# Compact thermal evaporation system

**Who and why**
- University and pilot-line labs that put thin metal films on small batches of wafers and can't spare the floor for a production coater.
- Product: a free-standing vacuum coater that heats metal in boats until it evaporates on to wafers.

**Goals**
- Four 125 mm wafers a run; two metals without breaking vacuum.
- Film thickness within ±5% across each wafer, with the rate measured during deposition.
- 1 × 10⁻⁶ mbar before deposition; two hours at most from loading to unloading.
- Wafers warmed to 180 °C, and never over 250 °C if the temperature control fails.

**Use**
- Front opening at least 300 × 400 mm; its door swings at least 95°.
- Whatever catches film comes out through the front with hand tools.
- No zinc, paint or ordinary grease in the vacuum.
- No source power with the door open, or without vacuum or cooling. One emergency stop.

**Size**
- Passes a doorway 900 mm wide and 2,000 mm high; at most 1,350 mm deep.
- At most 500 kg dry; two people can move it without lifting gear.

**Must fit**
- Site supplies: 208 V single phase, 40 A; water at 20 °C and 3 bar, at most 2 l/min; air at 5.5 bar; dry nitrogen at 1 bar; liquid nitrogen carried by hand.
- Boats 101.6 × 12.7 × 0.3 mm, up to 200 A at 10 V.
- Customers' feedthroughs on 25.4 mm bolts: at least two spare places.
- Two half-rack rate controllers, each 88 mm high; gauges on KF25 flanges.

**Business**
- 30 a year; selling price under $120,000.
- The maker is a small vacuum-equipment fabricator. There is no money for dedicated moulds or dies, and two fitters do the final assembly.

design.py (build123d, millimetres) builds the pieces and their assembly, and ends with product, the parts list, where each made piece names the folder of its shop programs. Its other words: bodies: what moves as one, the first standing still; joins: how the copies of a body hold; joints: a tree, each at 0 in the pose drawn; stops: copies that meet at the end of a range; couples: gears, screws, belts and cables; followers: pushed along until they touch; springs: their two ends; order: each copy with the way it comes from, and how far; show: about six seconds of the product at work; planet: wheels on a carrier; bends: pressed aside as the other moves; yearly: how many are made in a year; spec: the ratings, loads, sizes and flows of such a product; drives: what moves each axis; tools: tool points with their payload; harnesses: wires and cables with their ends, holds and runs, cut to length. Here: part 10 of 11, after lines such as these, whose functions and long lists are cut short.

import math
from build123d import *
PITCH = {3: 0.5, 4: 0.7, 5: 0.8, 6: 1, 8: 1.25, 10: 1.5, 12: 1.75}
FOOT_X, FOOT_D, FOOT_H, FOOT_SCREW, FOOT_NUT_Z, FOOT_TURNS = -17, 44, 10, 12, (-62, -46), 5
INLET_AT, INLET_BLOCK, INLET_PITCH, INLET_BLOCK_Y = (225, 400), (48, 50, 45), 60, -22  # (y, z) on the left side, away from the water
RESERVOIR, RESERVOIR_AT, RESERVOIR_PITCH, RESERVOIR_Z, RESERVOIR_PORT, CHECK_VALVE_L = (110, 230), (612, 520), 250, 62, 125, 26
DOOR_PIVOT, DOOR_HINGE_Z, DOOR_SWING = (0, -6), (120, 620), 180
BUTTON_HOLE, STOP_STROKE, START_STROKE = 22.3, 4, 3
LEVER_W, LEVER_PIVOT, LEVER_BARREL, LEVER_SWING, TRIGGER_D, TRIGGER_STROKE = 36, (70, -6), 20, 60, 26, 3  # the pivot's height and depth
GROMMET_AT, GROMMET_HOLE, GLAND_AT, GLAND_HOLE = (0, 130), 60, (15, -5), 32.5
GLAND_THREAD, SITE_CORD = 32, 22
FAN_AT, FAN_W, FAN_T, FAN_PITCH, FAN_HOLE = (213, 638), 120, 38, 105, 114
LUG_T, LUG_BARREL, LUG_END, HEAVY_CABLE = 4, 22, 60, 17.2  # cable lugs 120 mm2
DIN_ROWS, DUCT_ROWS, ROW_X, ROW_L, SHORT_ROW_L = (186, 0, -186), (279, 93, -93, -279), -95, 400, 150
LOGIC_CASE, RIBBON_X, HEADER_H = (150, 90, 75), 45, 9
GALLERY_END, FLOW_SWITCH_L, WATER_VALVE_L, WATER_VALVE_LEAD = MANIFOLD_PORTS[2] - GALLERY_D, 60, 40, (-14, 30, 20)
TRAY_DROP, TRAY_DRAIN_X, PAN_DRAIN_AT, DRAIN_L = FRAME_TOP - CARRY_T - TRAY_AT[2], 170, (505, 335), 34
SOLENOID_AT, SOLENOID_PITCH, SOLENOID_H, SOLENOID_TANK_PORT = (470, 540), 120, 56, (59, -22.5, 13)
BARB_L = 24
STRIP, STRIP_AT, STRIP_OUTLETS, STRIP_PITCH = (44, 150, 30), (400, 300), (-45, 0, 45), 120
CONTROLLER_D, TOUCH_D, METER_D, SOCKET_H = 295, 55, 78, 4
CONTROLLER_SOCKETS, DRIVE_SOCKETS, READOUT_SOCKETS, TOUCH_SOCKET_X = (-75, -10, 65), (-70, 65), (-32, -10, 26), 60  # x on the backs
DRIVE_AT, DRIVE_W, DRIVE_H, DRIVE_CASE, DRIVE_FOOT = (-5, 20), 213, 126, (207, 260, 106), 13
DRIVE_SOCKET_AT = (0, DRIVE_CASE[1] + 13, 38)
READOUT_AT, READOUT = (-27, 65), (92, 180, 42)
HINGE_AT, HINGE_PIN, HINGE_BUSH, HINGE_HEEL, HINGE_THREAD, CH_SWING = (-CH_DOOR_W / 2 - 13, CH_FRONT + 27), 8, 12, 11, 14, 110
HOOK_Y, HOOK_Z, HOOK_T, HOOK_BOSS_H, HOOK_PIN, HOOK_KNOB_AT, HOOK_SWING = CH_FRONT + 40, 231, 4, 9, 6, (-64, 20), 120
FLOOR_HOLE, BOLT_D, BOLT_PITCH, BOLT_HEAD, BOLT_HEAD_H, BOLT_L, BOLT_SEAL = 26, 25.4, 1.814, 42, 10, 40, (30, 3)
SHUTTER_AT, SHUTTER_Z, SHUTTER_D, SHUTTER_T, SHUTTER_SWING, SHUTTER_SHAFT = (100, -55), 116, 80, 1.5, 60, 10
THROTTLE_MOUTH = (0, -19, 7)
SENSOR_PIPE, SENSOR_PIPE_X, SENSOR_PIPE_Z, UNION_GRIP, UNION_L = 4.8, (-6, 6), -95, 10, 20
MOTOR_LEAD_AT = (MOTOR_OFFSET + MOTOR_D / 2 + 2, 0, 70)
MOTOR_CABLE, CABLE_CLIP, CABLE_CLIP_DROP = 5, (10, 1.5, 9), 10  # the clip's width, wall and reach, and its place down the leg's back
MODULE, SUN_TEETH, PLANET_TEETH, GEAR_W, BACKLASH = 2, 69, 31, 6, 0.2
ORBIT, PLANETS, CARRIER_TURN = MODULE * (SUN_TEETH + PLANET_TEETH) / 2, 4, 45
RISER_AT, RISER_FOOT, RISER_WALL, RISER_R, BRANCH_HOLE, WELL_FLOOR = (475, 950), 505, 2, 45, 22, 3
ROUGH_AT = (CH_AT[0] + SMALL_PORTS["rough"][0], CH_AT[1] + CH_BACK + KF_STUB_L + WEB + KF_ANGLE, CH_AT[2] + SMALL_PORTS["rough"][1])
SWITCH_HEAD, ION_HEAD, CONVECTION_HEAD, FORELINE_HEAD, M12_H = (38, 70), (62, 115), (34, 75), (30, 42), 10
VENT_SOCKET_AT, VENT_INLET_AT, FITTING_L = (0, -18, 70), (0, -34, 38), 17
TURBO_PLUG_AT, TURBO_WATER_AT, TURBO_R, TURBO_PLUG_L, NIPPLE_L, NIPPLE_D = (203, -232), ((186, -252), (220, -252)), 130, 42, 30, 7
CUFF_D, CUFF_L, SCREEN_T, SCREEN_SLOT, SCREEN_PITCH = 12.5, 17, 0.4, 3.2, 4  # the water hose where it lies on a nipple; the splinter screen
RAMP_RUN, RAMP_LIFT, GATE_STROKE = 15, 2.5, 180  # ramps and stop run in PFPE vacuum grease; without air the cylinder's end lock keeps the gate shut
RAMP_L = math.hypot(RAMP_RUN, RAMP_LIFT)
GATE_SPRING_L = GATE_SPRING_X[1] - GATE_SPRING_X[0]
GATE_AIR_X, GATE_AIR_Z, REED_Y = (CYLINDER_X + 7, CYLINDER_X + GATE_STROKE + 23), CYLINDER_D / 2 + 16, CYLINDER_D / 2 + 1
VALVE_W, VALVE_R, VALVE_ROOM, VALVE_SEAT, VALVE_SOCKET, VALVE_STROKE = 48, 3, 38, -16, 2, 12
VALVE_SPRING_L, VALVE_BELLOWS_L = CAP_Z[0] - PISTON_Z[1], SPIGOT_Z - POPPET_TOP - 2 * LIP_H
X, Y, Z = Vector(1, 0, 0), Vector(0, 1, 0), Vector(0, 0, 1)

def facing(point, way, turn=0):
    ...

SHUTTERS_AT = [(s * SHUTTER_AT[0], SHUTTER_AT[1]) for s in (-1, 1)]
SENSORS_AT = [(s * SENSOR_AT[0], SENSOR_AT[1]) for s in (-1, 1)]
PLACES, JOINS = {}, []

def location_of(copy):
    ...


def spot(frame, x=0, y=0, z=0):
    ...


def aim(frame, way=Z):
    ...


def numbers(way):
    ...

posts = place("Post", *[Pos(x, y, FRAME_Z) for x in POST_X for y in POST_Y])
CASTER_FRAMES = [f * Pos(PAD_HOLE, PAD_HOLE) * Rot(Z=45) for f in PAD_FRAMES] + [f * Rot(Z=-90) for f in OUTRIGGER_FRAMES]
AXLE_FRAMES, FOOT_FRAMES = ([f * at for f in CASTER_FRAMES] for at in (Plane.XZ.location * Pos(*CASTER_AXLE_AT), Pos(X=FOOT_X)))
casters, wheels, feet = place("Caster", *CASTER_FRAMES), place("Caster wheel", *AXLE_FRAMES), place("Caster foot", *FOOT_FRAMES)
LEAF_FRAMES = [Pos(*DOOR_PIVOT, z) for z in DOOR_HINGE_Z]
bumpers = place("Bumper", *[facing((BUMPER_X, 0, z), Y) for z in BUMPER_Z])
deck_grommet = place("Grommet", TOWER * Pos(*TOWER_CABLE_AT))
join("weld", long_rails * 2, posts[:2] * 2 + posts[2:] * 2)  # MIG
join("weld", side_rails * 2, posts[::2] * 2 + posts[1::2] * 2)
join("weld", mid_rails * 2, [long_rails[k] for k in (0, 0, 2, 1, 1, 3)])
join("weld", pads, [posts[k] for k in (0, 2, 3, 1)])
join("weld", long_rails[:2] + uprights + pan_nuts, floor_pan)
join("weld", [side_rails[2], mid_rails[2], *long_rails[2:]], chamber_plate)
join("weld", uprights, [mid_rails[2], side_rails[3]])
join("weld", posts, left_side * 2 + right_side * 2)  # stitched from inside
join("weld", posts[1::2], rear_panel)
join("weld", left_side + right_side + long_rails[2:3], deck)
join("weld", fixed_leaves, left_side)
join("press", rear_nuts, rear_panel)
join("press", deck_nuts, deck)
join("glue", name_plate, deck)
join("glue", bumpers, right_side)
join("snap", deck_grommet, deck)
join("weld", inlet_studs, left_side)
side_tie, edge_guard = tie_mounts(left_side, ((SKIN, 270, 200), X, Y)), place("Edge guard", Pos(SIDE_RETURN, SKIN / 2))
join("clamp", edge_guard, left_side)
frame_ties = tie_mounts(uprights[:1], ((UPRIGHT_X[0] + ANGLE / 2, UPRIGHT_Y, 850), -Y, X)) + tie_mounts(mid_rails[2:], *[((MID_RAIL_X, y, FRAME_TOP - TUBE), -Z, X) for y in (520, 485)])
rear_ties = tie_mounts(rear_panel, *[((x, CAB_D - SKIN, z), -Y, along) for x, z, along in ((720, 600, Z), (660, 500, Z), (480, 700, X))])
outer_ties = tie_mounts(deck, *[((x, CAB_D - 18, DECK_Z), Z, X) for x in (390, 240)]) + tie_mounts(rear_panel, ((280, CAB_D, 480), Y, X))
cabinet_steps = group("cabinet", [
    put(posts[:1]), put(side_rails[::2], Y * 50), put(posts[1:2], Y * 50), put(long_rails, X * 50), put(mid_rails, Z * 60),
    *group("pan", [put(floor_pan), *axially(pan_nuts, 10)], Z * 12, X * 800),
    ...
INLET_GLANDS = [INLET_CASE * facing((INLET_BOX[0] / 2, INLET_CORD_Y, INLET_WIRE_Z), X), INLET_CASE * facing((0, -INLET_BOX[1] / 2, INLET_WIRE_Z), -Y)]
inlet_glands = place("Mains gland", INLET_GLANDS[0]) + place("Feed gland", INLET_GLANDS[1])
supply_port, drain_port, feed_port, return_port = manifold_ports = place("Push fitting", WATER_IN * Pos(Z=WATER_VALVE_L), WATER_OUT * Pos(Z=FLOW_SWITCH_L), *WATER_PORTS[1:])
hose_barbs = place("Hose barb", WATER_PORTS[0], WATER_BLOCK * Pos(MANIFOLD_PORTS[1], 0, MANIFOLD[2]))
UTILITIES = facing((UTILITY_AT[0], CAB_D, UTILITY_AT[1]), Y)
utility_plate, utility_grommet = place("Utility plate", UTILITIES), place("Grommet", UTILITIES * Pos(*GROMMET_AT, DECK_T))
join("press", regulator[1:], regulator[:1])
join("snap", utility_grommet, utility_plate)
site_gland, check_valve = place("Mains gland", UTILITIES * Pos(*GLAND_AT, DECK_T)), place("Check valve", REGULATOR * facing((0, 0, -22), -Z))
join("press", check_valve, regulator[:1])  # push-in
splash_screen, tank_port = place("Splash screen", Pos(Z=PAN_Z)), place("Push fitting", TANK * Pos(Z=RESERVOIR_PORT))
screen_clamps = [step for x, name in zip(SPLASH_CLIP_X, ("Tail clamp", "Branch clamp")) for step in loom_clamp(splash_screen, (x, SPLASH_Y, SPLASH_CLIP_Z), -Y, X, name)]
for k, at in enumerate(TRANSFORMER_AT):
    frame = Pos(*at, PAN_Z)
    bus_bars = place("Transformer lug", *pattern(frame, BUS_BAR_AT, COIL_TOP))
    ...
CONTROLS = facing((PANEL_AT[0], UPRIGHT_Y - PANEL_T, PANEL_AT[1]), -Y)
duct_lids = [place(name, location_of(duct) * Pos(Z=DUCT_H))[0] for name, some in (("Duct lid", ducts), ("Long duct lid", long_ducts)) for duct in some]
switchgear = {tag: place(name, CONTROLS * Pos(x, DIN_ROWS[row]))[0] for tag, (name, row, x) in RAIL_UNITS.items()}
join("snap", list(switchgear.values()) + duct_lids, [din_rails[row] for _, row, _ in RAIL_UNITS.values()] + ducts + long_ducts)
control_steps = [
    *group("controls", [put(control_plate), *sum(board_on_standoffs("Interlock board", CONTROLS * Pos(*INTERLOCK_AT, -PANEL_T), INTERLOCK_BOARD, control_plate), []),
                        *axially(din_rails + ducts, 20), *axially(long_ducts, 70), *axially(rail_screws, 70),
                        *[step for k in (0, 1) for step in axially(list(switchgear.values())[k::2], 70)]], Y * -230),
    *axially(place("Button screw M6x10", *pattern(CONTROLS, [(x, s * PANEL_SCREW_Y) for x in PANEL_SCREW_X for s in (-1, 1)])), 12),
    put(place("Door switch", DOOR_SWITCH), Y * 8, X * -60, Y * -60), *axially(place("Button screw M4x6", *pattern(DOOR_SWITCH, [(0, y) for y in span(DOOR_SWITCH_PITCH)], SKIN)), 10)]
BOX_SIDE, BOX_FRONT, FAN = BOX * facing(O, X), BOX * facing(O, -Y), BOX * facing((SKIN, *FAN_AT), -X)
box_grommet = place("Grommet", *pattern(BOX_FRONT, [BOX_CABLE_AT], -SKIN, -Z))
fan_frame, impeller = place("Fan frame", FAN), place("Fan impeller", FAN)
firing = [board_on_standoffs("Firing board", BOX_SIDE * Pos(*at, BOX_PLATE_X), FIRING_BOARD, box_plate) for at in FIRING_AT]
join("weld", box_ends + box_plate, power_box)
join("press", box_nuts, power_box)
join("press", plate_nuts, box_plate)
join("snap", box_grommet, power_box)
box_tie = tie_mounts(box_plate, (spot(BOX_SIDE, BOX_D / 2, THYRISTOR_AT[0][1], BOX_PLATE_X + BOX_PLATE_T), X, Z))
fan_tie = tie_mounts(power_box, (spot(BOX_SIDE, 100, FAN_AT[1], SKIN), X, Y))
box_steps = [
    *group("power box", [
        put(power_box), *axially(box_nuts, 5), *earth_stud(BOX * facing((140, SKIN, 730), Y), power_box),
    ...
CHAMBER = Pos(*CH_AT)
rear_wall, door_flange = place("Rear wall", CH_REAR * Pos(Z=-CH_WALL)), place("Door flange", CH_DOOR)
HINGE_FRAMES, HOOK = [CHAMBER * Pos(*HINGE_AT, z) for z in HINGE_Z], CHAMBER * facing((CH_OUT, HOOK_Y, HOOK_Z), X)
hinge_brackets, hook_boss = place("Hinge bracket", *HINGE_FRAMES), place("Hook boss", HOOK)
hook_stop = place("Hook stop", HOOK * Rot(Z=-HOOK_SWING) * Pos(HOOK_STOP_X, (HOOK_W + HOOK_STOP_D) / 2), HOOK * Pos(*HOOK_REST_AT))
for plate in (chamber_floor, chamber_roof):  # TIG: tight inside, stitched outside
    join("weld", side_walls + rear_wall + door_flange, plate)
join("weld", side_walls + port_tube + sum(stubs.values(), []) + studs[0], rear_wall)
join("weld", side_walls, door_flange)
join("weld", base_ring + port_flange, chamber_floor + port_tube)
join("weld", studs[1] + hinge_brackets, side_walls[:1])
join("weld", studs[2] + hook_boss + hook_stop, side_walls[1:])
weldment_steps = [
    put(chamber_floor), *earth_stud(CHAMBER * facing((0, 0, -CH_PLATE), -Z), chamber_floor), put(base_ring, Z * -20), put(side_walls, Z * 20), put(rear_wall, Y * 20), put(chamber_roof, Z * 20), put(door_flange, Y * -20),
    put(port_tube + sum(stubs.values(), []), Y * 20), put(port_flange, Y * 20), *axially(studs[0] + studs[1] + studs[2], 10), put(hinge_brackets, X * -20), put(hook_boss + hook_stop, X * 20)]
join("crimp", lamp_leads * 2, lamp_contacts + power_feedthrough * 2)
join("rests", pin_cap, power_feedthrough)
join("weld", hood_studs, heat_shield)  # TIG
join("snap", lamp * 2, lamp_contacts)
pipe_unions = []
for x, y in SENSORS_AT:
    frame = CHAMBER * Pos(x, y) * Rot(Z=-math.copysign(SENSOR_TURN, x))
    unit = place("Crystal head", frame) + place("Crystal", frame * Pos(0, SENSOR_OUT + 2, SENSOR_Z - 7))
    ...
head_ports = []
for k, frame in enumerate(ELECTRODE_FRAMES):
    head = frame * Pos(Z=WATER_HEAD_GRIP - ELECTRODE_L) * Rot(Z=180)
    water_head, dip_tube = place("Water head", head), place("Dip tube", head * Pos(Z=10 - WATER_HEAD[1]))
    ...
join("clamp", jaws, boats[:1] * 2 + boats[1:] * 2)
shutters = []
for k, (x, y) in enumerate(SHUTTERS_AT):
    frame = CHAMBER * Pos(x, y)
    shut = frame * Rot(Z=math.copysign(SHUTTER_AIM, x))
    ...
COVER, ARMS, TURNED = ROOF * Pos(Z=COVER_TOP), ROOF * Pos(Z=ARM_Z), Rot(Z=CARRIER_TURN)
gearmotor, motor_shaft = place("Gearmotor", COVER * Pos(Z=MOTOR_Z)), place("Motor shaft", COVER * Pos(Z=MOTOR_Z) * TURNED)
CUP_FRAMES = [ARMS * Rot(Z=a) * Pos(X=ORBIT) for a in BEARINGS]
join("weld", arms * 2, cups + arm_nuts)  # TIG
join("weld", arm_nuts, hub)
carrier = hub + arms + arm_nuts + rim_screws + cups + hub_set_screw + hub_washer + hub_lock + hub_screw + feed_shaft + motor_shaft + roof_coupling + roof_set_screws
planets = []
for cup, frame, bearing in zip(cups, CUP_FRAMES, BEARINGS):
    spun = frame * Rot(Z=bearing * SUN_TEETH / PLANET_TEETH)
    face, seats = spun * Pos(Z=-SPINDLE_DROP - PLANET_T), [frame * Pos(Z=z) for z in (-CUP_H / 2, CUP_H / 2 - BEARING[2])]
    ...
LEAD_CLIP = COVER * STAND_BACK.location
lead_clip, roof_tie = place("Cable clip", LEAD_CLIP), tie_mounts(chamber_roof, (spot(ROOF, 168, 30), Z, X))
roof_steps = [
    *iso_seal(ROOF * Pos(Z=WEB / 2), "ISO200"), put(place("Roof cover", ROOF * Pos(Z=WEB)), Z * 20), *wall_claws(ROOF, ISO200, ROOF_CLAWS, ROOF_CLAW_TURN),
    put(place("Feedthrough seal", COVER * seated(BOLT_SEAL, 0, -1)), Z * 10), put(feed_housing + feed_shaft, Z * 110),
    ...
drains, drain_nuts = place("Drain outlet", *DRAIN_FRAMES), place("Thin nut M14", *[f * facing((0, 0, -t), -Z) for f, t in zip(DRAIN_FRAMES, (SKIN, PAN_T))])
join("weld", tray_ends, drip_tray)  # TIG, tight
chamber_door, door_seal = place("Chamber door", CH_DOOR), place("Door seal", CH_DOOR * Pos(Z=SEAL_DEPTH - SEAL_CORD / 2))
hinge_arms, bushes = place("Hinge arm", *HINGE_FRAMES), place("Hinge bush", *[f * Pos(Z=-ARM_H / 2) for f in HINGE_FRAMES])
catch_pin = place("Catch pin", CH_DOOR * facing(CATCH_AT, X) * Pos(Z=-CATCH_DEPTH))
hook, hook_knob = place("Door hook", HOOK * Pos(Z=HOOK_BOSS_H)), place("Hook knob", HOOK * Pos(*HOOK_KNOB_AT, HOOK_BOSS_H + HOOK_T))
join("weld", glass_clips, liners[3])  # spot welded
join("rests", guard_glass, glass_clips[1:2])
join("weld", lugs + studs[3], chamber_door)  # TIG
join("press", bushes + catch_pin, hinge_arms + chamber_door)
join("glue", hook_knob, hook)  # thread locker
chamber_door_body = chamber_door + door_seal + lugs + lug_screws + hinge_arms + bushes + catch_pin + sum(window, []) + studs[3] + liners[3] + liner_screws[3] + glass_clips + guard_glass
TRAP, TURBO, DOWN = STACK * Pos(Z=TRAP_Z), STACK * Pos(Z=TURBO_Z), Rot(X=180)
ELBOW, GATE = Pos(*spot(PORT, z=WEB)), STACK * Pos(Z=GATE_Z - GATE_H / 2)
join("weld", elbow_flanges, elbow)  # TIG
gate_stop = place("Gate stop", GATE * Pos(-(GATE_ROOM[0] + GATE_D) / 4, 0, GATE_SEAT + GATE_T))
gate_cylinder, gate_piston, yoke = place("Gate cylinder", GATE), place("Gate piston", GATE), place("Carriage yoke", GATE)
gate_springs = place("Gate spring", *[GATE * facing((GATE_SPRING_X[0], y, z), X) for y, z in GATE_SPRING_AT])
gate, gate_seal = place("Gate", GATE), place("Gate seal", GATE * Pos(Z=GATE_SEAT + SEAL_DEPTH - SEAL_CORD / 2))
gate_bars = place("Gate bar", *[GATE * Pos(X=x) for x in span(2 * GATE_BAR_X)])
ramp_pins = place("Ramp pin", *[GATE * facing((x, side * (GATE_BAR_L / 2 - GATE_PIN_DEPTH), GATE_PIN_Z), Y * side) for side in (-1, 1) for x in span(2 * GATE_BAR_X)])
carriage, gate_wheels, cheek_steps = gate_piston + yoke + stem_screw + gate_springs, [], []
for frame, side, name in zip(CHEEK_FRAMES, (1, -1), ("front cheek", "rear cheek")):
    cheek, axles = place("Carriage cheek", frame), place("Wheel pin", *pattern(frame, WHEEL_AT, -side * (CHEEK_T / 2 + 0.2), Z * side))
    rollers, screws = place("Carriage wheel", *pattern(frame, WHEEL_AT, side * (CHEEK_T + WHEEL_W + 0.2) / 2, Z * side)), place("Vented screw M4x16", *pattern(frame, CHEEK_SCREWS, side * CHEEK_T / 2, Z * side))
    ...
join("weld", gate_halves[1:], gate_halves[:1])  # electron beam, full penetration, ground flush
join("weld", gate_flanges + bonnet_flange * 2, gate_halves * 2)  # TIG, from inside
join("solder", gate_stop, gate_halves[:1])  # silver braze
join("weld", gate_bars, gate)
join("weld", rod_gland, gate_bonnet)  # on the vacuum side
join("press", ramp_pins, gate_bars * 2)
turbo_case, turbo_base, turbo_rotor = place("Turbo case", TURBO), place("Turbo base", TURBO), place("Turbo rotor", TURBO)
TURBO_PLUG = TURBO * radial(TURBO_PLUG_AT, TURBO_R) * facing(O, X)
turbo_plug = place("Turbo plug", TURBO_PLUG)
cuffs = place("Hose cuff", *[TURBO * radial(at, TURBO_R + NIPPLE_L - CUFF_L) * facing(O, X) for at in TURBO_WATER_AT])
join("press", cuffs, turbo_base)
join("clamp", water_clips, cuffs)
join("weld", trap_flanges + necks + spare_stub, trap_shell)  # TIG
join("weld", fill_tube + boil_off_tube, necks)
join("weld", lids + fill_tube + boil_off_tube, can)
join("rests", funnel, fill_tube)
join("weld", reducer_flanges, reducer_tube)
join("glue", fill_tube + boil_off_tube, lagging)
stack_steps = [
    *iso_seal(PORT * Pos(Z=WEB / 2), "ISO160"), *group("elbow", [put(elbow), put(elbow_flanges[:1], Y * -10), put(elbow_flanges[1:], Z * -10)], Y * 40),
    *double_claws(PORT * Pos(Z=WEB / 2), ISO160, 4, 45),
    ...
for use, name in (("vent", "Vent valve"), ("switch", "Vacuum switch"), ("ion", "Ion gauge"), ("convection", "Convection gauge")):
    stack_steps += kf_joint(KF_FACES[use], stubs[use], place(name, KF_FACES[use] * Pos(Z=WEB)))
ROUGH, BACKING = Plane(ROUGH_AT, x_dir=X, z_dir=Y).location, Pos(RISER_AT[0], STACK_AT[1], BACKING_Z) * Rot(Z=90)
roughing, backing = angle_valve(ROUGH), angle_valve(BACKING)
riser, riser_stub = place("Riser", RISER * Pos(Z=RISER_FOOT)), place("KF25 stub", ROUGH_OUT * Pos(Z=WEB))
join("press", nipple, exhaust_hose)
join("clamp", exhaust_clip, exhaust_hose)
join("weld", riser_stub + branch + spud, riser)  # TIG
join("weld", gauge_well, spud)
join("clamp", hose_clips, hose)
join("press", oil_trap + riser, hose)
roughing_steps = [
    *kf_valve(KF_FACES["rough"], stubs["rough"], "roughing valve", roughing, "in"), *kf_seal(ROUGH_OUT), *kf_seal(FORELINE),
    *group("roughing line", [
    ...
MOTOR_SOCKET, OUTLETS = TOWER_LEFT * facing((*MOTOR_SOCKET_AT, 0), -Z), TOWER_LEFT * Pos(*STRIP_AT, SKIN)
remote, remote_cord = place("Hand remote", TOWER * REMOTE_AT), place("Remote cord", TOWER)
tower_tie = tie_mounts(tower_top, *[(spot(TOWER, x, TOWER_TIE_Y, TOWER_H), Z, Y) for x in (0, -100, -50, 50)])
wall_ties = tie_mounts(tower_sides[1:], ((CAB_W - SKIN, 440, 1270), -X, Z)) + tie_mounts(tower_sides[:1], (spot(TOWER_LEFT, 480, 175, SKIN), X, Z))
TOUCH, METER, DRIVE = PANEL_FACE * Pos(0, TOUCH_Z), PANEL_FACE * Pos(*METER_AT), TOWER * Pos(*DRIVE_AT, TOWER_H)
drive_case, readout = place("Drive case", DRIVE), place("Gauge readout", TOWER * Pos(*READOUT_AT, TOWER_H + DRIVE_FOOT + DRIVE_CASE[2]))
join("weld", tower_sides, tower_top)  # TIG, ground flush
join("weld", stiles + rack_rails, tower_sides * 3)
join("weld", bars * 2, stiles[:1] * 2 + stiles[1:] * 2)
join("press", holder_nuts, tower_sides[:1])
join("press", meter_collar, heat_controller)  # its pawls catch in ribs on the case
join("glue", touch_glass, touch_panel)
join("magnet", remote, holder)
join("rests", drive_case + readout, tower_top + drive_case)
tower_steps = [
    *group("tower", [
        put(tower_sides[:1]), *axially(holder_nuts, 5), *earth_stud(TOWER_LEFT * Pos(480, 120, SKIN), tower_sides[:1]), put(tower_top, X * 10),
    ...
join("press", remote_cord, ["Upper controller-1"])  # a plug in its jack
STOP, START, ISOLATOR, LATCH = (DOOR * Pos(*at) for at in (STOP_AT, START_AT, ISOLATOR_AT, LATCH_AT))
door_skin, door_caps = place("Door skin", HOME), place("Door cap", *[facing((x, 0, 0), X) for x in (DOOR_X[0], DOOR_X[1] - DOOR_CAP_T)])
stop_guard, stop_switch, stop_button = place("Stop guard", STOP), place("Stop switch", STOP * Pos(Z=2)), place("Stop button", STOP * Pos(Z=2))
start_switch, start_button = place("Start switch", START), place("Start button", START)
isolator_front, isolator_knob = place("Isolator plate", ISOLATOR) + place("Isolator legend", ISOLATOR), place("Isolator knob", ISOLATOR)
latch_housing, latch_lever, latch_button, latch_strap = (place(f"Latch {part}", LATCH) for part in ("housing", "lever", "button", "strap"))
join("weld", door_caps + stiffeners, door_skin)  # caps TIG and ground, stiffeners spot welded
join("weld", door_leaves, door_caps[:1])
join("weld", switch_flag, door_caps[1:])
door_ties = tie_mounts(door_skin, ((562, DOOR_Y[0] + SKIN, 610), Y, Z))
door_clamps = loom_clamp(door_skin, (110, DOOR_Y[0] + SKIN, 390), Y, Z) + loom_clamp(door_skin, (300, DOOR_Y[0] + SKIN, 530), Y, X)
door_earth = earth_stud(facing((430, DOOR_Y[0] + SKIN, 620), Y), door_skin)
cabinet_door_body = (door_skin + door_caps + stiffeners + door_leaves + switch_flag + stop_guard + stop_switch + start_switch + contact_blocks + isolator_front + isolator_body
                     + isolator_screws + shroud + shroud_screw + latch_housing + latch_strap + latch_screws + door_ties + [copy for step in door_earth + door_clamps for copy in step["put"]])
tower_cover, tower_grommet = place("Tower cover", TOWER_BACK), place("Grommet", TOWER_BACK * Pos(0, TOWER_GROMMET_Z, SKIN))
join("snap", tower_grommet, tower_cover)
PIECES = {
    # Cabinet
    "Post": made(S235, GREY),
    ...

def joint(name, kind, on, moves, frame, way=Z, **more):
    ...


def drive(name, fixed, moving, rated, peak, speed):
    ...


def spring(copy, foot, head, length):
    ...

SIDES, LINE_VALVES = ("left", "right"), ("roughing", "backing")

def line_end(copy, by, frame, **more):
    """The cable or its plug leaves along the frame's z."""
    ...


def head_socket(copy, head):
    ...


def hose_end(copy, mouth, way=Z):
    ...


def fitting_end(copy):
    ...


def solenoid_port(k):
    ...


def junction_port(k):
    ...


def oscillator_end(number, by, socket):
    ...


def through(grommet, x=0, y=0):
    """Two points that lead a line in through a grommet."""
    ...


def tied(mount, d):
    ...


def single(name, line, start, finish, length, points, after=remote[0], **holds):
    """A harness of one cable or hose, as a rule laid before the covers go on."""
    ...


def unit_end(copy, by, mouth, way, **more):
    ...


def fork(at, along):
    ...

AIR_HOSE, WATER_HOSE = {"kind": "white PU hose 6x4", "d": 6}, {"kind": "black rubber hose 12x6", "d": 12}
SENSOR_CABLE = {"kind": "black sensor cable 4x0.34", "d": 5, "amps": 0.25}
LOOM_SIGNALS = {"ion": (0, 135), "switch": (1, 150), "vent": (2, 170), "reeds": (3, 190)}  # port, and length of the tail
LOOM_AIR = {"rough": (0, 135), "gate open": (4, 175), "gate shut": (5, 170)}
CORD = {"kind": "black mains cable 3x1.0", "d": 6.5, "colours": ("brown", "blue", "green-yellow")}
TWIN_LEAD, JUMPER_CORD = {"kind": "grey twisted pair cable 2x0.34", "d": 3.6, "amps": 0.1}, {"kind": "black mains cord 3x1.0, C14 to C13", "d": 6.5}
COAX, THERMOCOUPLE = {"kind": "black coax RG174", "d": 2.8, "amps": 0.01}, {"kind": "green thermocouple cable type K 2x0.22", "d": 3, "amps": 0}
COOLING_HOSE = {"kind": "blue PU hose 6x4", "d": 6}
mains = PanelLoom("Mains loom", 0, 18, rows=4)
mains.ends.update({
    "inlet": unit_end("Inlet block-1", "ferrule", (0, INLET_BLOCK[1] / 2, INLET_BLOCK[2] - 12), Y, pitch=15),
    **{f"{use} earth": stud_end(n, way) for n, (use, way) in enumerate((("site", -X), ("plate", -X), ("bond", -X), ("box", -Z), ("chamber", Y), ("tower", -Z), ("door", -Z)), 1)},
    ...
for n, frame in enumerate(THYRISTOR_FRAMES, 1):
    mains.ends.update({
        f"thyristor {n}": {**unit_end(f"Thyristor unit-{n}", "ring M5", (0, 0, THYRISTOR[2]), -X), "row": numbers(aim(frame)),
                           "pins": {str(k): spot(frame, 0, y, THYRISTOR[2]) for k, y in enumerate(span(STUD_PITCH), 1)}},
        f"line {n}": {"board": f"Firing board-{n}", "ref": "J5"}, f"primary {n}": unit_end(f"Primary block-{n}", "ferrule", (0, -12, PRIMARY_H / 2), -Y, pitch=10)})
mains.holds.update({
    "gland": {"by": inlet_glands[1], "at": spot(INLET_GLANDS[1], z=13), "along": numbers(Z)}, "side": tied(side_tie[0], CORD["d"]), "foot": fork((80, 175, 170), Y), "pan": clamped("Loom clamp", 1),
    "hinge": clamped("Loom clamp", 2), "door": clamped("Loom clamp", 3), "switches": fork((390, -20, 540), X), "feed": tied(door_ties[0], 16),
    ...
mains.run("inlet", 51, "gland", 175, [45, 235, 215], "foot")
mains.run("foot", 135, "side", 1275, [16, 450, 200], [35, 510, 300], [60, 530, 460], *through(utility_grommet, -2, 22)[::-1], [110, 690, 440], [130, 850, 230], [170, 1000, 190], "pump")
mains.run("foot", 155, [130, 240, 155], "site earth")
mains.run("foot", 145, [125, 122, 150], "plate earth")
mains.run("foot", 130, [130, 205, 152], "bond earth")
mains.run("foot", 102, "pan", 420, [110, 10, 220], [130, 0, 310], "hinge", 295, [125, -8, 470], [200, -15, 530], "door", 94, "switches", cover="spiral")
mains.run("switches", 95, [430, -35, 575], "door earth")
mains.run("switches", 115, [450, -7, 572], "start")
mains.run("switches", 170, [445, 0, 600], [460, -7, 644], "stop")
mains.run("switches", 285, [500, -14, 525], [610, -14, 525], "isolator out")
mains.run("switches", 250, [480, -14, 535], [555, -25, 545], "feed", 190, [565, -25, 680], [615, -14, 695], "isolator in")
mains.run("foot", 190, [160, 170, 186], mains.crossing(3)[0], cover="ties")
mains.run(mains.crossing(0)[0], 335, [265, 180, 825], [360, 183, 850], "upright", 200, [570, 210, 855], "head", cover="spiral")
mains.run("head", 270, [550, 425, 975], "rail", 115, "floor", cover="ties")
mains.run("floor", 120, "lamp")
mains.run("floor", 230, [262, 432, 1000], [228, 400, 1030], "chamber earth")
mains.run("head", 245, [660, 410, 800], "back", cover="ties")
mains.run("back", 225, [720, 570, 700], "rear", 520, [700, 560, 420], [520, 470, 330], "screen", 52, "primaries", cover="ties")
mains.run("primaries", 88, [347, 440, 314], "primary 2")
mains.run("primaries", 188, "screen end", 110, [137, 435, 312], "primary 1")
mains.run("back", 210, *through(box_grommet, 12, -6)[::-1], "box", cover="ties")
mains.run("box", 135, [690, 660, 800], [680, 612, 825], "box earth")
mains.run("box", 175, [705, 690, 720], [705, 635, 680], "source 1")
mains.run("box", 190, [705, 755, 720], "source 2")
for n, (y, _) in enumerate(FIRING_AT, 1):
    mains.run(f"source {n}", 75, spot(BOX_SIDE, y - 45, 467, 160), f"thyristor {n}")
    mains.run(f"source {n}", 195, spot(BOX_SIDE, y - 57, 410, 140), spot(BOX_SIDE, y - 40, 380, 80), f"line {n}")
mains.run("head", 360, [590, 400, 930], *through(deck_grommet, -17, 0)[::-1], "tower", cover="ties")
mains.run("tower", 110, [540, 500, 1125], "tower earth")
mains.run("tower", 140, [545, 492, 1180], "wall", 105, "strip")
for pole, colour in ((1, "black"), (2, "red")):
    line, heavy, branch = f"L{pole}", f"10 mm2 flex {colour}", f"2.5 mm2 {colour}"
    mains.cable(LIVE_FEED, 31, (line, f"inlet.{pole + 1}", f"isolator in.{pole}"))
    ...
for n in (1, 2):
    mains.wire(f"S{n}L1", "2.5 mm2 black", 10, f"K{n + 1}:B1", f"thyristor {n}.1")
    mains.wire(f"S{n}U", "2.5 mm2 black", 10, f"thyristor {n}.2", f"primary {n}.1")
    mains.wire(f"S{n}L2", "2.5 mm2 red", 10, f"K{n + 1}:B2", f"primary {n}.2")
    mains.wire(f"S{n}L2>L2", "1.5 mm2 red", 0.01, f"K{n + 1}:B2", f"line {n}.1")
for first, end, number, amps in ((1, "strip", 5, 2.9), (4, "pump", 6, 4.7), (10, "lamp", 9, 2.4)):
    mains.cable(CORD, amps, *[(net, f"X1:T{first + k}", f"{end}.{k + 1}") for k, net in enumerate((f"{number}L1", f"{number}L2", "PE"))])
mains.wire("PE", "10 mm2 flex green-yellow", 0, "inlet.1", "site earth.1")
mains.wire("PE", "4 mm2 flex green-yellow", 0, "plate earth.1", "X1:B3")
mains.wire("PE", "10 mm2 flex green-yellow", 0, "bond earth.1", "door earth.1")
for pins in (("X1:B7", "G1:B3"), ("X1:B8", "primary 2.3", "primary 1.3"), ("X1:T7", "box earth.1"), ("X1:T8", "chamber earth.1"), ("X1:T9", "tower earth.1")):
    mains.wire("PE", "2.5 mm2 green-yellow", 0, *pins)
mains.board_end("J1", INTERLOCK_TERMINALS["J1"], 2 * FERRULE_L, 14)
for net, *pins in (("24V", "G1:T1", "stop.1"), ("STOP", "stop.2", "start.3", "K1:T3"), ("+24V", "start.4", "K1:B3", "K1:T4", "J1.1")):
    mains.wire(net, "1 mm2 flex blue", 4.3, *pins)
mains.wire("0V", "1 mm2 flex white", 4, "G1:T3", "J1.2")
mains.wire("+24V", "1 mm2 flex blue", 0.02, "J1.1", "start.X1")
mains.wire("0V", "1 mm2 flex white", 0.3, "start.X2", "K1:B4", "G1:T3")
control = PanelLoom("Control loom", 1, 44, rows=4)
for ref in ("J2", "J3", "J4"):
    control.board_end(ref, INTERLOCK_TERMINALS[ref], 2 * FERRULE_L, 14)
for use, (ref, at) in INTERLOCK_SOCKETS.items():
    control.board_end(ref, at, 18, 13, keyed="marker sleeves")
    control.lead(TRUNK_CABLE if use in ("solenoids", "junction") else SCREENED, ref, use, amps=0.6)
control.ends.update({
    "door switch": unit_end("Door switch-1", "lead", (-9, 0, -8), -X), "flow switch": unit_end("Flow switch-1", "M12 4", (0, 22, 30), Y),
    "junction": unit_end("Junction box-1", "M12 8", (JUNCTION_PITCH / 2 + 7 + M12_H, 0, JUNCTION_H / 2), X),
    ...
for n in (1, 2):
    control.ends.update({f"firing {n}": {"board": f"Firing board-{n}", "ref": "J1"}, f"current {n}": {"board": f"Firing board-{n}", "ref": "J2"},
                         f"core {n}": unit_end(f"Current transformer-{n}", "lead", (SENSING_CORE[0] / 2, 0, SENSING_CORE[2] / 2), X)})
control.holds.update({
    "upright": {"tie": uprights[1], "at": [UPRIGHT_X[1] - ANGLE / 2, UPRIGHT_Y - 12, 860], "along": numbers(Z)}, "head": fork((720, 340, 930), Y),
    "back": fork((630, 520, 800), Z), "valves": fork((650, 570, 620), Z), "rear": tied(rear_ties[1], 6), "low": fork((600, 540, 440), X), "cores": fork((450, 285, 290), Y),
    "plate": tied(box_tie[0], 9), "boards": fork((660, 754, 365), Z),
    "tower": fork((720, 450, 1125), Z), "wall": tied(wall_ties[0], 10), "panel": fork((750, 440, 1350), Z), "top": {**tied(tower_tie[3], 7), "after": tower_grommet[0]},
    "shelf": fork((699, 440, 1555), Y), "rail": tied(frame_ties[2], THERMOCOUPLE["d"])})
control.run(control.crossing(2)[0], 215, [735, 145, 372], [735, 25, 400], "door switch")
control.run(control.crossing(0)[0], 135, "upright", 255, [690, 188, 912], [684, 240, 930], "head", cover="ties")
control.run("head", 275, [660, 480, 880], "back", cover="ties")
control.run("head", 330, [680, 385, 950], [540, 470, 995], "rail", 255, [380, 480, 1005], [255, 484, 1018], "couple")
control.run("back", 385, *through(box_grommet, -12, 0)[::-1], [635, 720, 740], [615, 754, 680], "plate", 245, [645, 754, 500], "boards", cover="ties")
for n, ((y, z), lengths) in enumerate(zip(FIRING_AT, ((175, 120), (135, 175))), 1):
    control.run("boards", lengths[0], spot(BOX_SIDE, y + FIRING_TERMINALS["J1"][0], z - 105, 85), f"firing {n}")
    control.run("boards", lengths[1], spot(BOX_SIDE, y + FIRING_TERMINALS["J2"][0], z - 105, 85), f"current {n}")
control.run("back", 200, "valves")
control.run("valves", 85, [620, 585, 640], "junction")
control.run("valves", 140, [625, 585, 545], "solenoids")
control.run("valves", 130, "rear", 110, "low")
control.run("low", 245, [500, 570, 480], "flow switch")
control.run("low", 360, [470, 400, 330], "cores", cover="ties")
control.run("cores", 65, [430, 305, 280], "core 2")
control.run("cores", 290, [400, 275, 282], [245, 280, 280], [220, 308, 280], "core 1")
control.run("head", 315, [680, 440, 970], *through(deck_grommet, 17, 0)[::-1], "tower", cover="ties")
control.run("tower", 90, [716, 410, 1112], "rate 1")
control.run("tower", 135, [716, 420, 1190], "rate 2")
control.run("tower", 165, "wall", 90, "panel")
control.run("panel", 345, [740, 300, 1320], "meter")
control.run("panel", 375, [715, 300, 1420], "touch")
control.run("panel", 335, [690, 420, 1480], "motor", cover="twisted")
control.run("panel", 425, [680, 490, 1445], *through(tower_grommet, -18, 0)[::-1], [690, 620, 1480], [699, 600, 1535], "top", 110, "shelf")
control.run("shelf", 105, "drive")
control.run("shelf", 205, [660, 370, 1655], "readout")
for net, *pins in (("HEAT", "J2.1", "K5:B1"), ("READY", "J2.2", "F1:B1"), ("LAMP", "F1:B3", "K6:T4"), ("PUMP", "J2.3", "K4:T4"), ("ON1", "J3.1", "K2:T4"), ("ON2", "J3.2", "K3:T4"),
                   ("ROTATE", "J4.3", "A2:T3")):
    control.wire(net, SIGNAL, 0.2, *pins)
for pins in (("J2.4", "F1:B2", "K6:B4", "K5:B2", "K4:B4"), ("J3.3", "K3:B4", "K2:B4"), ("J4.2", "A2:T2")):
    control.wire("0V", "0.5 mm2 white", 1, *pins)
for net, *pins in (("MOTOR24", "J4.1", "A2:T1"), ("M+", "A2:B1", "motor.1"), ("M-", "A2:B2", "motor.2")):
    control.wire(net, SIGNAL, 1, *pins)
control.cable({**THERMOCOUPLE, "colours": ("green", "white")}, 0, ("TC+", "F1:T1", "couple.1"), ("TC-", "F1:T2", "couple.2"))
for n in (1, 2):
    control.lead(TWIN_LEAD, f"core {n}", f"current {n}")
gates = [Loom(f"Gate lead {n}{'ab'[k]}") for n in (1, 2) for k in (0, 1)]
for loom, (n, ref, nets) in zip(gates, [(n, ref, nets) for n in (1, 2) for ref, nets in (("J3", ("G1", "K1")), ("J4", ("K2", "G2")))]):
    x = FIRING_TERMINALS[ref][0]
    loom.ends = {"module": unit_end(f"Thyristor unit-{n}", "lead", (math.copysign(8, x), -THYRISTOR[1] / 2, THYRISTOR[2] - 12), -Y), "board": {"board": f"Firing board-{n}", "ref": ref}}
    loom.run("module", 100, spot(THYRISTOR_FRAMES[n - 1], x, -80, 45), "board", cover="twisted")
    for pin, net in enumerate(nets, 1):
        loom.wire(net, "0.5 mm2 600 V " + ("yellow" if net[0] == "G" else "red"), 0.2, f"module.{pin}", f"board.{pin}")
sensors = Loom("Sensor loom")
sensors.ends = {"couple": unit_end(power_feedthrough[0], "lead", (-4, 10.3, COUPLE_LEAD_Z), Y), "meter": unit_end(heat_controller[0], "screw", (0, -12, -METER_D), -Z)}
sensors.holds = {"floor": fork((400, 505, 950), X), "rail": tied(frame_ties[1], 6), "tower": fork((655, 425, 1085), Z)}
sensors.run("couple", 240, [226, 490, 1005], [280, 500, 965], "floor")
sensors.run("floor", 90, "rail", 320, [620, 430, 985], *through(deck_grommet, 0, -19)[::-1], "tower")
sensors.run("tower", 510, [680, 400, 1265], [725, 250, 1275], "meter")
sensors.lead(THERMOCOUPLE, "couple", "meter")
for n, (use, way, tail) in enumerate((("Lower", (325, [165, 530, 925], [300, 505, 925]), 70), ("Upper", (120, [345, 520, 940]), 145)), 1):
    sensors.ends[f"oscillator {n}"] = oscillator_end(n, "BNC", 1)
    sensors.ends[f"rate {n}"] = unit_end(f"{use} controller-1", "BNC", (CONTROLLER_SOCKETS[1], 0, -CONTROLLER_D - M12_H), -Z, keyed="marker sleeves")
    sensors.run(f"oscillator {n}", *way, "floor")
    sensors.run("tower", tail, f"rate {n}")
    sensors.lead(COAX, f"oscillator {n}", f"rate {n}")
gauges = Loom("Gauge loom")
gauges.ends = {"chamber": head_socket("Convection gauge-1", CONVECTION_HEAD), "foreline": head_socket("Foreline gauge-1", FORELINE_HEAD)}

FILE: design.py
gauges.holds = {"upright": {"tie": riser[0], "at": [RISER_AT[0], RISER_AT[1] + 17, 980], "along": numbers(Z)}, "level": {"tie": riser[0], "at": [RISER_AT[0], 780, ROUGH_AT[2] + 17], "along": numbers(Y)},
                "behind": fork((560, 640, 1490), Z), "top": tied(tower_tie[2], 9), "shelf": fork((600, 430, 1600), Y)}
gauges.run("foreline", 185, "upright", 365, [475, 965, 1140], [475, 900, 1160], "level", 430, [500, 660, 1250], "behind")
gauges.run("chamber", 305, [400, 720, 1450], "behind")
gauges.run("behind", 125, "top", 135, "shelf")
for use, x in zip(("chamber", "foreline"), READOUT_SOCKETS):
    gauges.ends[f"{use} input"] = unit_end(readout[0], "M12 4", (x, READOUT[1] + M12_H, READOUT[2] / 2), Y, keyed="marker sleeves")
    gauges.run("shelf", 140, f"{use} input")
    gauges.lead(SENSOR_CABLE, use, f"{use} input")

# ---- Cooling water: one circuit in series, 1.7 l/min at 3 bar: valve, turbopump, crystal heads, electrodes and last the flow switch, which so sees any blockage or burst ----
CRYSTAL_PIPES = [hose_end(union, (0, 0, UNION_L)) for union in pipe_unions]
WATER_LINES = {
    "Water in": (hose_end("Bulkhead-1", (0, 0, -22), -Z), fitting_end(supply_port), 290, [[90, 548, 262], [185, 570, 350]]),
    "Crystal feed": (fitting_end(feed_port), CRYSTAL_PIPES[3], 610, [[345, 560, 620], [338, 470, 830]]),
    "Crystal link": (CRYSTAL_PIPES[2], CRYSTAL_PIPES[0], 345, [[300, 402, 895], [145, 402, 895]]),
    "Electrode feed": (CRYSTAL_PIPES[1], fitting_end(head_ports[1][0]), 120, [[158, 391, 922]]),
    "Left electrode link": (fitting_end(head_ports[1][1]), fitting_end(head_ports[0][1]), 46, []),
    "Electrode crossing": (fitting_end(head_ports[0][0]), fitting_end(head_ports[2][0]), 160, [[228, 270, 905]]),
    "Right electrode link": (fitting_end(head_ports[2][1]), fitting_end(head_ports[3][1]), 46, []),
    "Electrode return": (fitting_end(head_ports[3][0]), fitting_end(return_port), 655, [[295, 385, 870], [365, 460, 835], [392, 540, 620]]),
    "Water out": (fitting_end(drain_port), hose_end("Bulkhead-2", (0, 0, -22), -Z), 685, [[560, 582, 370], [450, 570, 230], [300, 555, 180], [95, 550, 177]])}
SOURCE_CABLES = [(640, [165, 220, 790]), (660, [180, 462, 800]), (635, [285, 222, 790]), (670, [290, 462, 800])]  # before and behind the drip tray
SITE_CORES = (("L1", "black", 31), ("L2", "red", 31), ("PE", "green-yellow", 0))
CONTROLLER_INLET = (CONTROLLER_SOCKETS[0], 0, -CONTROLLER_D - SOCKET_H)
TOWER_CORDS = (
    ("Upper controller", 0.2, unit_end("Upper controller-1", "C13", CONTROLLER_INLET, -Z), (190, [[622, 428, 1270], [585, 425, 1205]]), {}),
    ("Lower controller", 0.2, unit_end("Lower controller-1", "C13", CONTROLLER_INLET, -Z), (325, [[634, 410, 1310], [605, 440, 1160]]), {}),
    ("Turbopump drive", 2.5, unit_end(drive_case[0], "C13", (DRIVE_SOCKETS[0], DRIVE_CASE[1] + SOCKET_H, DRIVE_SOCKET_AT[2]), Y),
     (405, [[628, 470, 1420], *through(tower_grommet, 17, 0)[::-1], [580, 620, 1500], [549, 590, 1537], "top", 200]), {"after": tower_grommet[0], "top": tied(tower_tie[1], CORD["d"])}))

HARNESSES = [
    *[loom.harness() for loom in (mains, control, *gates, sensors, gauges)],
    *[single(f"Crystal lead {n}", COAX, unit_end(f"Crystal head-{n}", "SMA", (0, 7, -BOLT_L - 14), -Z), oscillator_end(n, "SMA", 0), 150, [spot(CHAMBER, x, 138, -128)])
      for n, (x, _) in enumerate(SENSORS_AT, 1)],
    single("Logic ribbon", {"kind": "ribbon 30-way", "amps": 0.4}, {"board": "Interlock board-1", "ref": "J17", "exit": numbers(-Z)},
           unit_end(switchgear["A1"], "IDC 30", (RIBBON_X, 0, 7.5 + LOGIC_CASE[2] + HEADER_H), Z, exit=numbers(Z)), 225,
           [spot(CONTROLS, RIBBON_X, 130, 45), spot(CONTROLS, RIBBON_X, DUCT_ROWS[1], 92)], after=duct_lids[-1]),
    *[single(f"{name} cord", {**JUMPER_CORD, "amps": amps}, unit_end("Outlet strip-1", "C13", (0, y, STRIP[2] + SOCKET_H), Z, keyed="alike in use"), {**inlet, "keyed": "alike in use"}, *way, **more)
      for y, (name, amps, inlet, way, more) in zip(STRIP_OUTLETS, TOWER_CORDS)],
    {"name": "Site cord", "after": remote[0],
     "ends": {"site": {"by": "open", "at": spot(UTILITIES, *GLAND_AT, 90), "out": numbers(-Y)}, "jacket": {"by": "strip", "at": spot(INLET_GLANDS[0], z=-18), "along": numbers(-Y)},
              **{use: unit_end("Inlet block-1", "ferrule", (x, -INLET_BLOCK[1] / 2, INLET_BLOCK[2] - 12), -Y, pitch=15) for use, x in (("lines", -7.5), ("earth", 15))}},
     "holds": {use: {"by": gland, "at": spot(location_of(gland), z=11), "along": numbers(Y)} for use, gland in (("gland", site_gland[0]), ("box", inlet_glands[0]))},
     "runs": [["site", 77, "gland", 370, "box", 30, "jacket"], ["jacket", 62, "lines"], ["jacket", 84, "earth"]],  # the earth is the last to pull out
     "cables": [{"kind": "black rubber mains cable 3x10", "d": SITE_CORD, "from": "site", "to": "jacket", "cores": [[net, str(k), str(k), colour, amps] for k, (net, colour, amps) in enumerate(SITE_CORES, 1)]}],
     "wires": [[net, f"jacket.{k}", "earth.1" if net == "PE" else f"lines.{3 - k}", f"10 mm2 flex {colour}", amps] for k, (net, colour, amps) in enumerate(SITE_CORES, 1)]},
    *[{"name": f"Source cable {n}", "after": remote[0], "runs": [["a", length, point, "b"]], "wires": [[f"SOURCE{n}", "a.1", "b.1", "120 mm2 flex silicone black", 200]],
       "ends": {"a": unit_end(f"Cable lug-{n}", "lead", (0, LUG_END, LUG_T / 2), Y), "b": unit_end(f"Angled lug-{n}", "lead", (0, LUG_BARREL, LUG_END), Z)}}
      for n, (length, point) in enumerate(SOURCE_CABLES, 1)],
    *[single(name, COOLING_HOSE, *line) for name, line in WATER_LINES.items()],
    single("Tray drain", {"kind": "clear PVC hose 13x10", "d": 13}, *[hose_end(drain, (0, 0, -DRAIN_L), -Z) for drain in drains], 620, [[480, 335, 440]]),
    single("Water valve lead", SENSOR_CABLE, unit_end("Water valve-1", "lead", WATER_VALVE_LEAD, -X), junction_port(4), 455, [[310, 530, 560], [400, 490, 680]]),
    single("Reservoir air", AIR_HOSE, fitting_end(tank_port[0]), hose_end("Solenoid bank-1", SOLENOID_TANK_PORT, -Y), 290, [[580, 520, 420]]),
    single("Air supply", AIR_HOSE, hose_end(check_valve[0], (0, 0, CHECK_VALVE_L)), hose_end("Solenoid bank-1", (-SOLENOID_PITCH / 2 - 7, 12, 11), -X), 545, [[150, 508, 245], [235, 545, 380], [300, 585, 548]]),
    single("Motor lead", {"kind": "black cable 2x0.5", "d": MOTOR_CABLE, "amps": 1}, line_end(gearmotor[0], "lead", location_of(gearmotor[0]) * facing(MOTOR_LEAD_AT, X)),
           line_end("Motor socket-1", "M12 4", MOTOR_SOCKET * Pos(Z=3 + M12_H)), 106,
           [[280, 325, 1715], "stand", 155, [296, 327, 1610], [350, 345, 1600], "roof", 180, [440, 362, 1560], [424, 405, 1500]],
           stand={"by": lead_clip[0], "at": spot(LEAD_CLIP, z=CABLE_CLIP[1] + MOTOR_CABLE / 2), "along": numbers(aim(LEAD_CLIP, Y))}, roof=tied(roof_tie[0], MOTOR_CABLE)),
    single("Turbopump cable", {"kind": "black cable 8x1.0", "d": 13, "amps": 5}, line_end(turbo_base[0], "M23 12", TURBO_PLUG * Pos(Z=TURBO_PLUG_L), drawn=turbo_plug[0]),
           line_end(drive_case[0], "M23 12", DRIVE * facing(DRIVE_SOCKET_AT, Y)), 880,
           [[30, 720, 468], [55, 660, 456], *through(utility_grommet, 15, 0), [110, 470, 480], [280, 460, 660], [390, 560, 700], "rear", 1275, [560, 560, 730], [610, 460, 900],
            *through(deck_grommet)[::-1], [649, 460, 1370], *through(tower_grommet)[::-1], [649, 630, 1495], "top", 168], after=tower_grommet[0],
           rear=tied(rear_ties[2], 13), top=tied(tower_tie[0], 13)),
    *[single(f"Turbopump water {use}", WATER_HOSE, hose_end(cuff, (0, 0, CUFF_L)), hose_end(barb, (0, 0, BARB_L)), length, points)
      for cuff, barb, (use, length, points) in zip(cuffs, hose_barbs, (
          ("in", 730, [[15, 785, 440], [10, 720, 405], [65, 660, 420], *through(utility_grommet, 7, -16), [125, 515, 440], [290, 550, 515]]),
          ("out", 540, [[78, 685, 448], *through(utility_grommet, -9, -16), [150, 535, 420], [330, 480, 402]])))],
    single("Nitrogen hose", AIR_HOSE, hose_end("Vent valve-1", VENT_INLET_AT, -Y), hose_end("Bulkhead-3", (0, 0, -22), -Z), 1030,
           [[120, 618, 1062], [105, 645, 950], [74, 650, 780], [60, 660, 606], [78, 660, 500], *through(utility_grommet, 9, 18), [70, 535, 440], [105, 535, 340]]),
    single("Backing valve air", AIR_HOSE, fitting_end(backing["air"]), solenoid_port(2), 380,
           [[400, 800, 645], [370, 650, 510], "panel", 750, [170, 645, 462], *through(utility_grommet, -21, -3), [170, 470, 460], [420, 450, 490]], panel=tied(outer_ties[2], 6)),
    *[single(f"{SIDES[k // 2].title()} shutter air {k % 2 + 1}", AIR_HOSE, hose_end(f"Air throttle-{k + 1}", THROTTLE_MOUTH, -Y), solenoid_port(6 + k), length,
             [[385 + 10 * k, 452, 845], [430 + 20 * k, 470 - 12 * k, 690]]) for k, length in enumerate((750, 730, 630, 620))],
    single("Fan lead", SENSOR_CABLE, line_end(fan_frame[0], "lead", FAN * facing((FAN_W / 2, 0, -8), X)), junction_port(5), 55,
           ["wall", 455, [590, 655, 780], *through(box_grommet, 15, 15), [580, 500, 700]], wall=tied(fan_tie[0], 5)),
    {"name": "Rear loom", "after": remote[0],
     "ends": {"ion": head_socket("Ion gauge-1", ION_HEAD), "switch": head_socket("Vacuum switch-1", SWITCH_HEAD),
              "vent": line_end("Vent valve-1", "M12 4", location_of("Vent valve-1") * facing(VENT_SOCKET_AT, -Y) * Pos(Z=M12_H)),
              "rough": fitting_end(roughing["air"]), "reeds": unit_end(gate_cylinder[0], "lead", (GATE_AIR_X[0] + 16, -REED_Y - 3, 4), Z),
              **{use: hose_end(gate_cylinder[0], (x, 0, GATE_AIR_Z)) for use, x in zip(("gate open", "gate shut"), GATE_AIR_X)},
              **{f"{use} port": junction_port(k) for use, (k, _) in LOOM_SIGNALS.items()}, **{f"{use} port": solenoid_port(k) for use, (k, _) in LOOM_AIR.items()}},
     "holds": {"top": {"at": [153, 652, 990], "along": [0, 0, 1]}, "inside": {"at": [350, 460, 575], "along": [1, 0, 0]},
               "riser": {"tie": riser[0], "at": [RISER_AT[0], 720, ROUGH_AT[2] - 21], "along": [0, 1, 0]}, "deck right": tied(outer_ties[0], 12), "deck left": tied(outer_ties[1], 12)},
     "runs": [["ion", 550, [120, 745, 1440], [118, 690, 1180], "top"], ["switch", 270, [95, 695, 1185], "top"], ["vent", 95, "top"],
              ["rough", 210, [255, 648, 1060], [185, 652, 1055], "top"], ["reeds", 195, [560, 790, 1085], [500, 775, 1110], "riser"],
              ["gate open", 185, [530, 820, 1112], "riser"], ["gate shut", 362, [690, 830, 1122], [510, 800, 1125], "riser"],
              ["riser", 215, [465, 615, 1085], "deck right", 152, "deck left", 175, [172, 612, 1064], "top"],
              {"via": ["top", 975, [166, 670, 880], [170, 680, 710], [140, 672, 530], *through(utility_grommet, -10, 8), [150, 480, 500], "inside"], "cover": "white ties"},
              *[["inside", length, f"{use} port"] for use, (_, length) in {**LOOM_SIGNALS, **LOOM_AIR}.items()]],
     "cables": [{**line, "from": use, "to": f"{use} port"} for line, uses in ((SENSOR_CABLE, LOOM_SIGNALS), (AIR_HOSE, LOOM_AIR)) for use in uses]}]

product = {
    "name": "Compact thermal evaporation system",
    "yearly": 30,
    "pieces": {name: entry if "bought" in entry else {"folder": name.lower().replace(" ", "_"), **entry} for name, entry in PIECES.items()},
    "bodies": {
        "frame": posts, "chamber door": chamber_door_body, "hook": hook + hook_knob, "cabinet door": cabinet_door_body, "latch": latch_lever, "latch button": latch_button,
        "stop button": stop_button, "start button": start_button, "isolator knob": isolator_knob, "carrier": carrier,
        **{f"planet {k + 1}": body for k, body in enumerate(planets)}, **{f"{side} shutter": body for side, body in zip(SIDES, shutters)},
        "gate carriage": carriage, "gate": gate + gate_seal + gate_bars + ramp_pins, **{f"gate wheel {k + 1}": [wheel] for k, wheel in enumerate(gate_wheels)},
        "roughing poppet": roughing["moving"], "backing poppet": backing["moving"], "turbo rotor": turbo_rotor, "impeller": impeller,
        **{f"{name} {k}": [copy] for name, some in (("caster", casters), ("caster wheel", wheels), ("caster foot", feet)) for k, copy in enumerate(some, 1)}},

    "joins": JOINS,
    "harnesses": HARNESSES,
    "joints": [
        joint("chamber door", "hinge", "frame", "chamber door", HINGE_FRAMES[0], -Z, range=[0, CH_SWING], after={"hook": HOOK_SWING}, holds_by="hand"),
        joint("hook", "hinge", "frame", "hook", HOOK * Pos(Z=HOOK_BOSS_H), -Z, range=[0, HOOK_SWING], holds_by="hand"),
        joint("cabinet door", "hinge", "frame", "cabinet door", LEAF_FRAMES[0], -Z, range=[0, DOOR_SWING], after={"latch": LEVER_SWING}, holds_by="hand", lifts_off=True),
        joint("latch", "hinge", "cabinet door", "latch", LATCH * Pos(0, *LEVER_PIVOT), -X, range=[0, LEVER_SWING], after={"latch button": TRIGGER_STROKE}, holds_by=latch_housing + latch_lever),
        joint("latch button", "slide", "cabinet door", "latch button", LATCH, -Z, range=[0, TRIGGER_STROKE]),
        joint("stop", "slide", "cabinet door", "stop button", STOP, -Z, range=[0, STOP_STROKE]),
        joint("start", "slide", "cabinet door", "start button", START, -Z, range=[0, START_STROKE]),
        joint("isolator", "hinge", "cabinet door", "isolator knob", ISOLATOR, -Z, range=[0, 90]),
        joint("rotation", "hinge", "frame", "carrier", COVER, -Z),  # this way round its drag tightens the hub's screw
        *[joint(f"planet {k + 1}", "hinge", "carrier", f"planet {k + 1}", frame, -Z) for k, frame in enumerate(CUP_FRAMES)],
        *[joint(f"{side} shutter", "hinge", "frame", f"{side} shutter", CHAMBER * Pos(*at), way, range=[0, SHUTTER_SWING]) for side, at, way in zip(SIDES, SHUTTERS_AT, (Z, -Z))],
        joint("gate", "slide", "frame", "gate carriage", GATE, X, range=[0, GATE_STROKE]),
        joint("gate lift", "slide", "gate carriage", "gate", GATE, Vector(-RAMP_RUN, 0, RAMP_LIFT).normalized(), range=[0, RAMP_L]),
        *[joint(f"gate wheel {k + 1}", "hinge", "gate carriage", f"gate wheel {k + 1}", location_of(wheel)) for k, wheel in enumerate(gate_wheels)],
        joint("roughing valve", "slide", "frame", "roughing poppet", ROUGH, range=[0, VALVE_STROKE]),
        joint("backing valve", "slide", "frame", "backing poppet", BACKING, range=[0, VALVE_STROKE]),
        joint("turbo", "hinge", "frame", "turbo rotor", TURBO),
        joint("fan", "hinge", "frame", "impeller", FAN),
        *[joint(f"caster swivel {k}", "hinge", "frame", f"caster {k}", frame) for k, frame in enumerate(CASTER_FRAMES, 1)],
        *[joint(f"caster wheel {k}", "hinge", f"caster {k}", f"caster wheel {k}", frame) for k, frame in enumerate(AXLE_FRAMES, 1)],
        *[joint(f"caster foot {k}", "screw", f"caster {k}", f"caster foot {k}", frame, pitch=PITCH[FOOT_SCREW], range=[0, 360 * FOOT_TURNS], holds_by=[caster, foot])
          for k, (frame, caster, foot) in enumerate(zip(FOOT_FRAMES, casters, feet), 1)]],
    "stops": [
        {"joint": "chamber door", "at": 0, "between": chamber_door + door_flange},
        {"joint": "chamber door", "at": CH_SWING, "between": [hinge_arms[0], hinge_brackets[0]]},
        {"joint": "hook", "at": 0, "between": hook + catch_pin},
        {"joint": "hook", "at": HOOK_SWING, "between": hook + hook_stop[:1]},
        {"joint": "cabinet door", "at": 0, "between": [door_caps[1], bumpers[0]]},
        *[{"joint": "gate lift", "at": at, "between": [ramp_pins[0], "Carriage cheek-1"]} for at in (0, RAMP_L)],
        *[{"joint": f"{use} valve", "at": at, "between": [f"{a}-{k + 1}", f"{b}-{k + 1}"]} for k, use in enumerate(LINE_VALVES)
          for at, a, b in ((0, "Valve poppet", "Valve body"), (VALVE_STROKE, "Valve piston", "Valve cap"))]],
    "followers": [{"joint": "gate lift", "between": gate + gate_stop, "toward": 1}],
    "springs": [
        *[spring(copy, "gate", "gate carriage", GATE_SPRING_L) for copy in gate_springs],
        *[spring(f"Valve spring-{k + 1}", f"{use} poppet", "frame", VALVE_SPRING_L) for k, use in enumerate(LINE_VALVES)],
        *[spring(f"Valve bellows-{k + 1}", "frame", f"{use} poppet", VALVE_BELLOWS_L) for k, use in enumerate(LINE_VALVES)]],
    "bends": [remote_cord + door_skin],
    "couples": [{"follows": f"planet {k + 1}", "drive": "rotation", "ratio": SUN_TEETH / PLANET_TEETH, "between": [f"Planet gear-{k + 1}", "Sun gear-1"], "planet": True} for k in range(PLANETS)],
    "drives": [
        drive("rotation", gearmotor[0], motor_shaft[0], 2, 3.5, 120),
        *[drive(f"{side} shutter", f"Actuator case-{k + 1}", f"Actuator vane-{k + 1}", 0.6, 0.8, 120) for k, side in enumerate(SIDES)],
        drive("gate", gate_cylinder[0], gate_piston[0], 1430, 1710, 80),  # 63 bore at 5.5 bar
        *[drive(f"{use} valve", f"Valve cylinder-{k + 1}", f"Valve piston-{k + 1}", 500, 660, 60) for k, use in enumerate(LINE_VALVES)],  # 40 bore at 5.5 bar
        drive("turbo", turbo_base[0], turbo_rotor[0], 0.1, 0.13, 216000),
        drive("fan", fan_frame[0], impeller[0], 0.01, 0.02, 16200)],
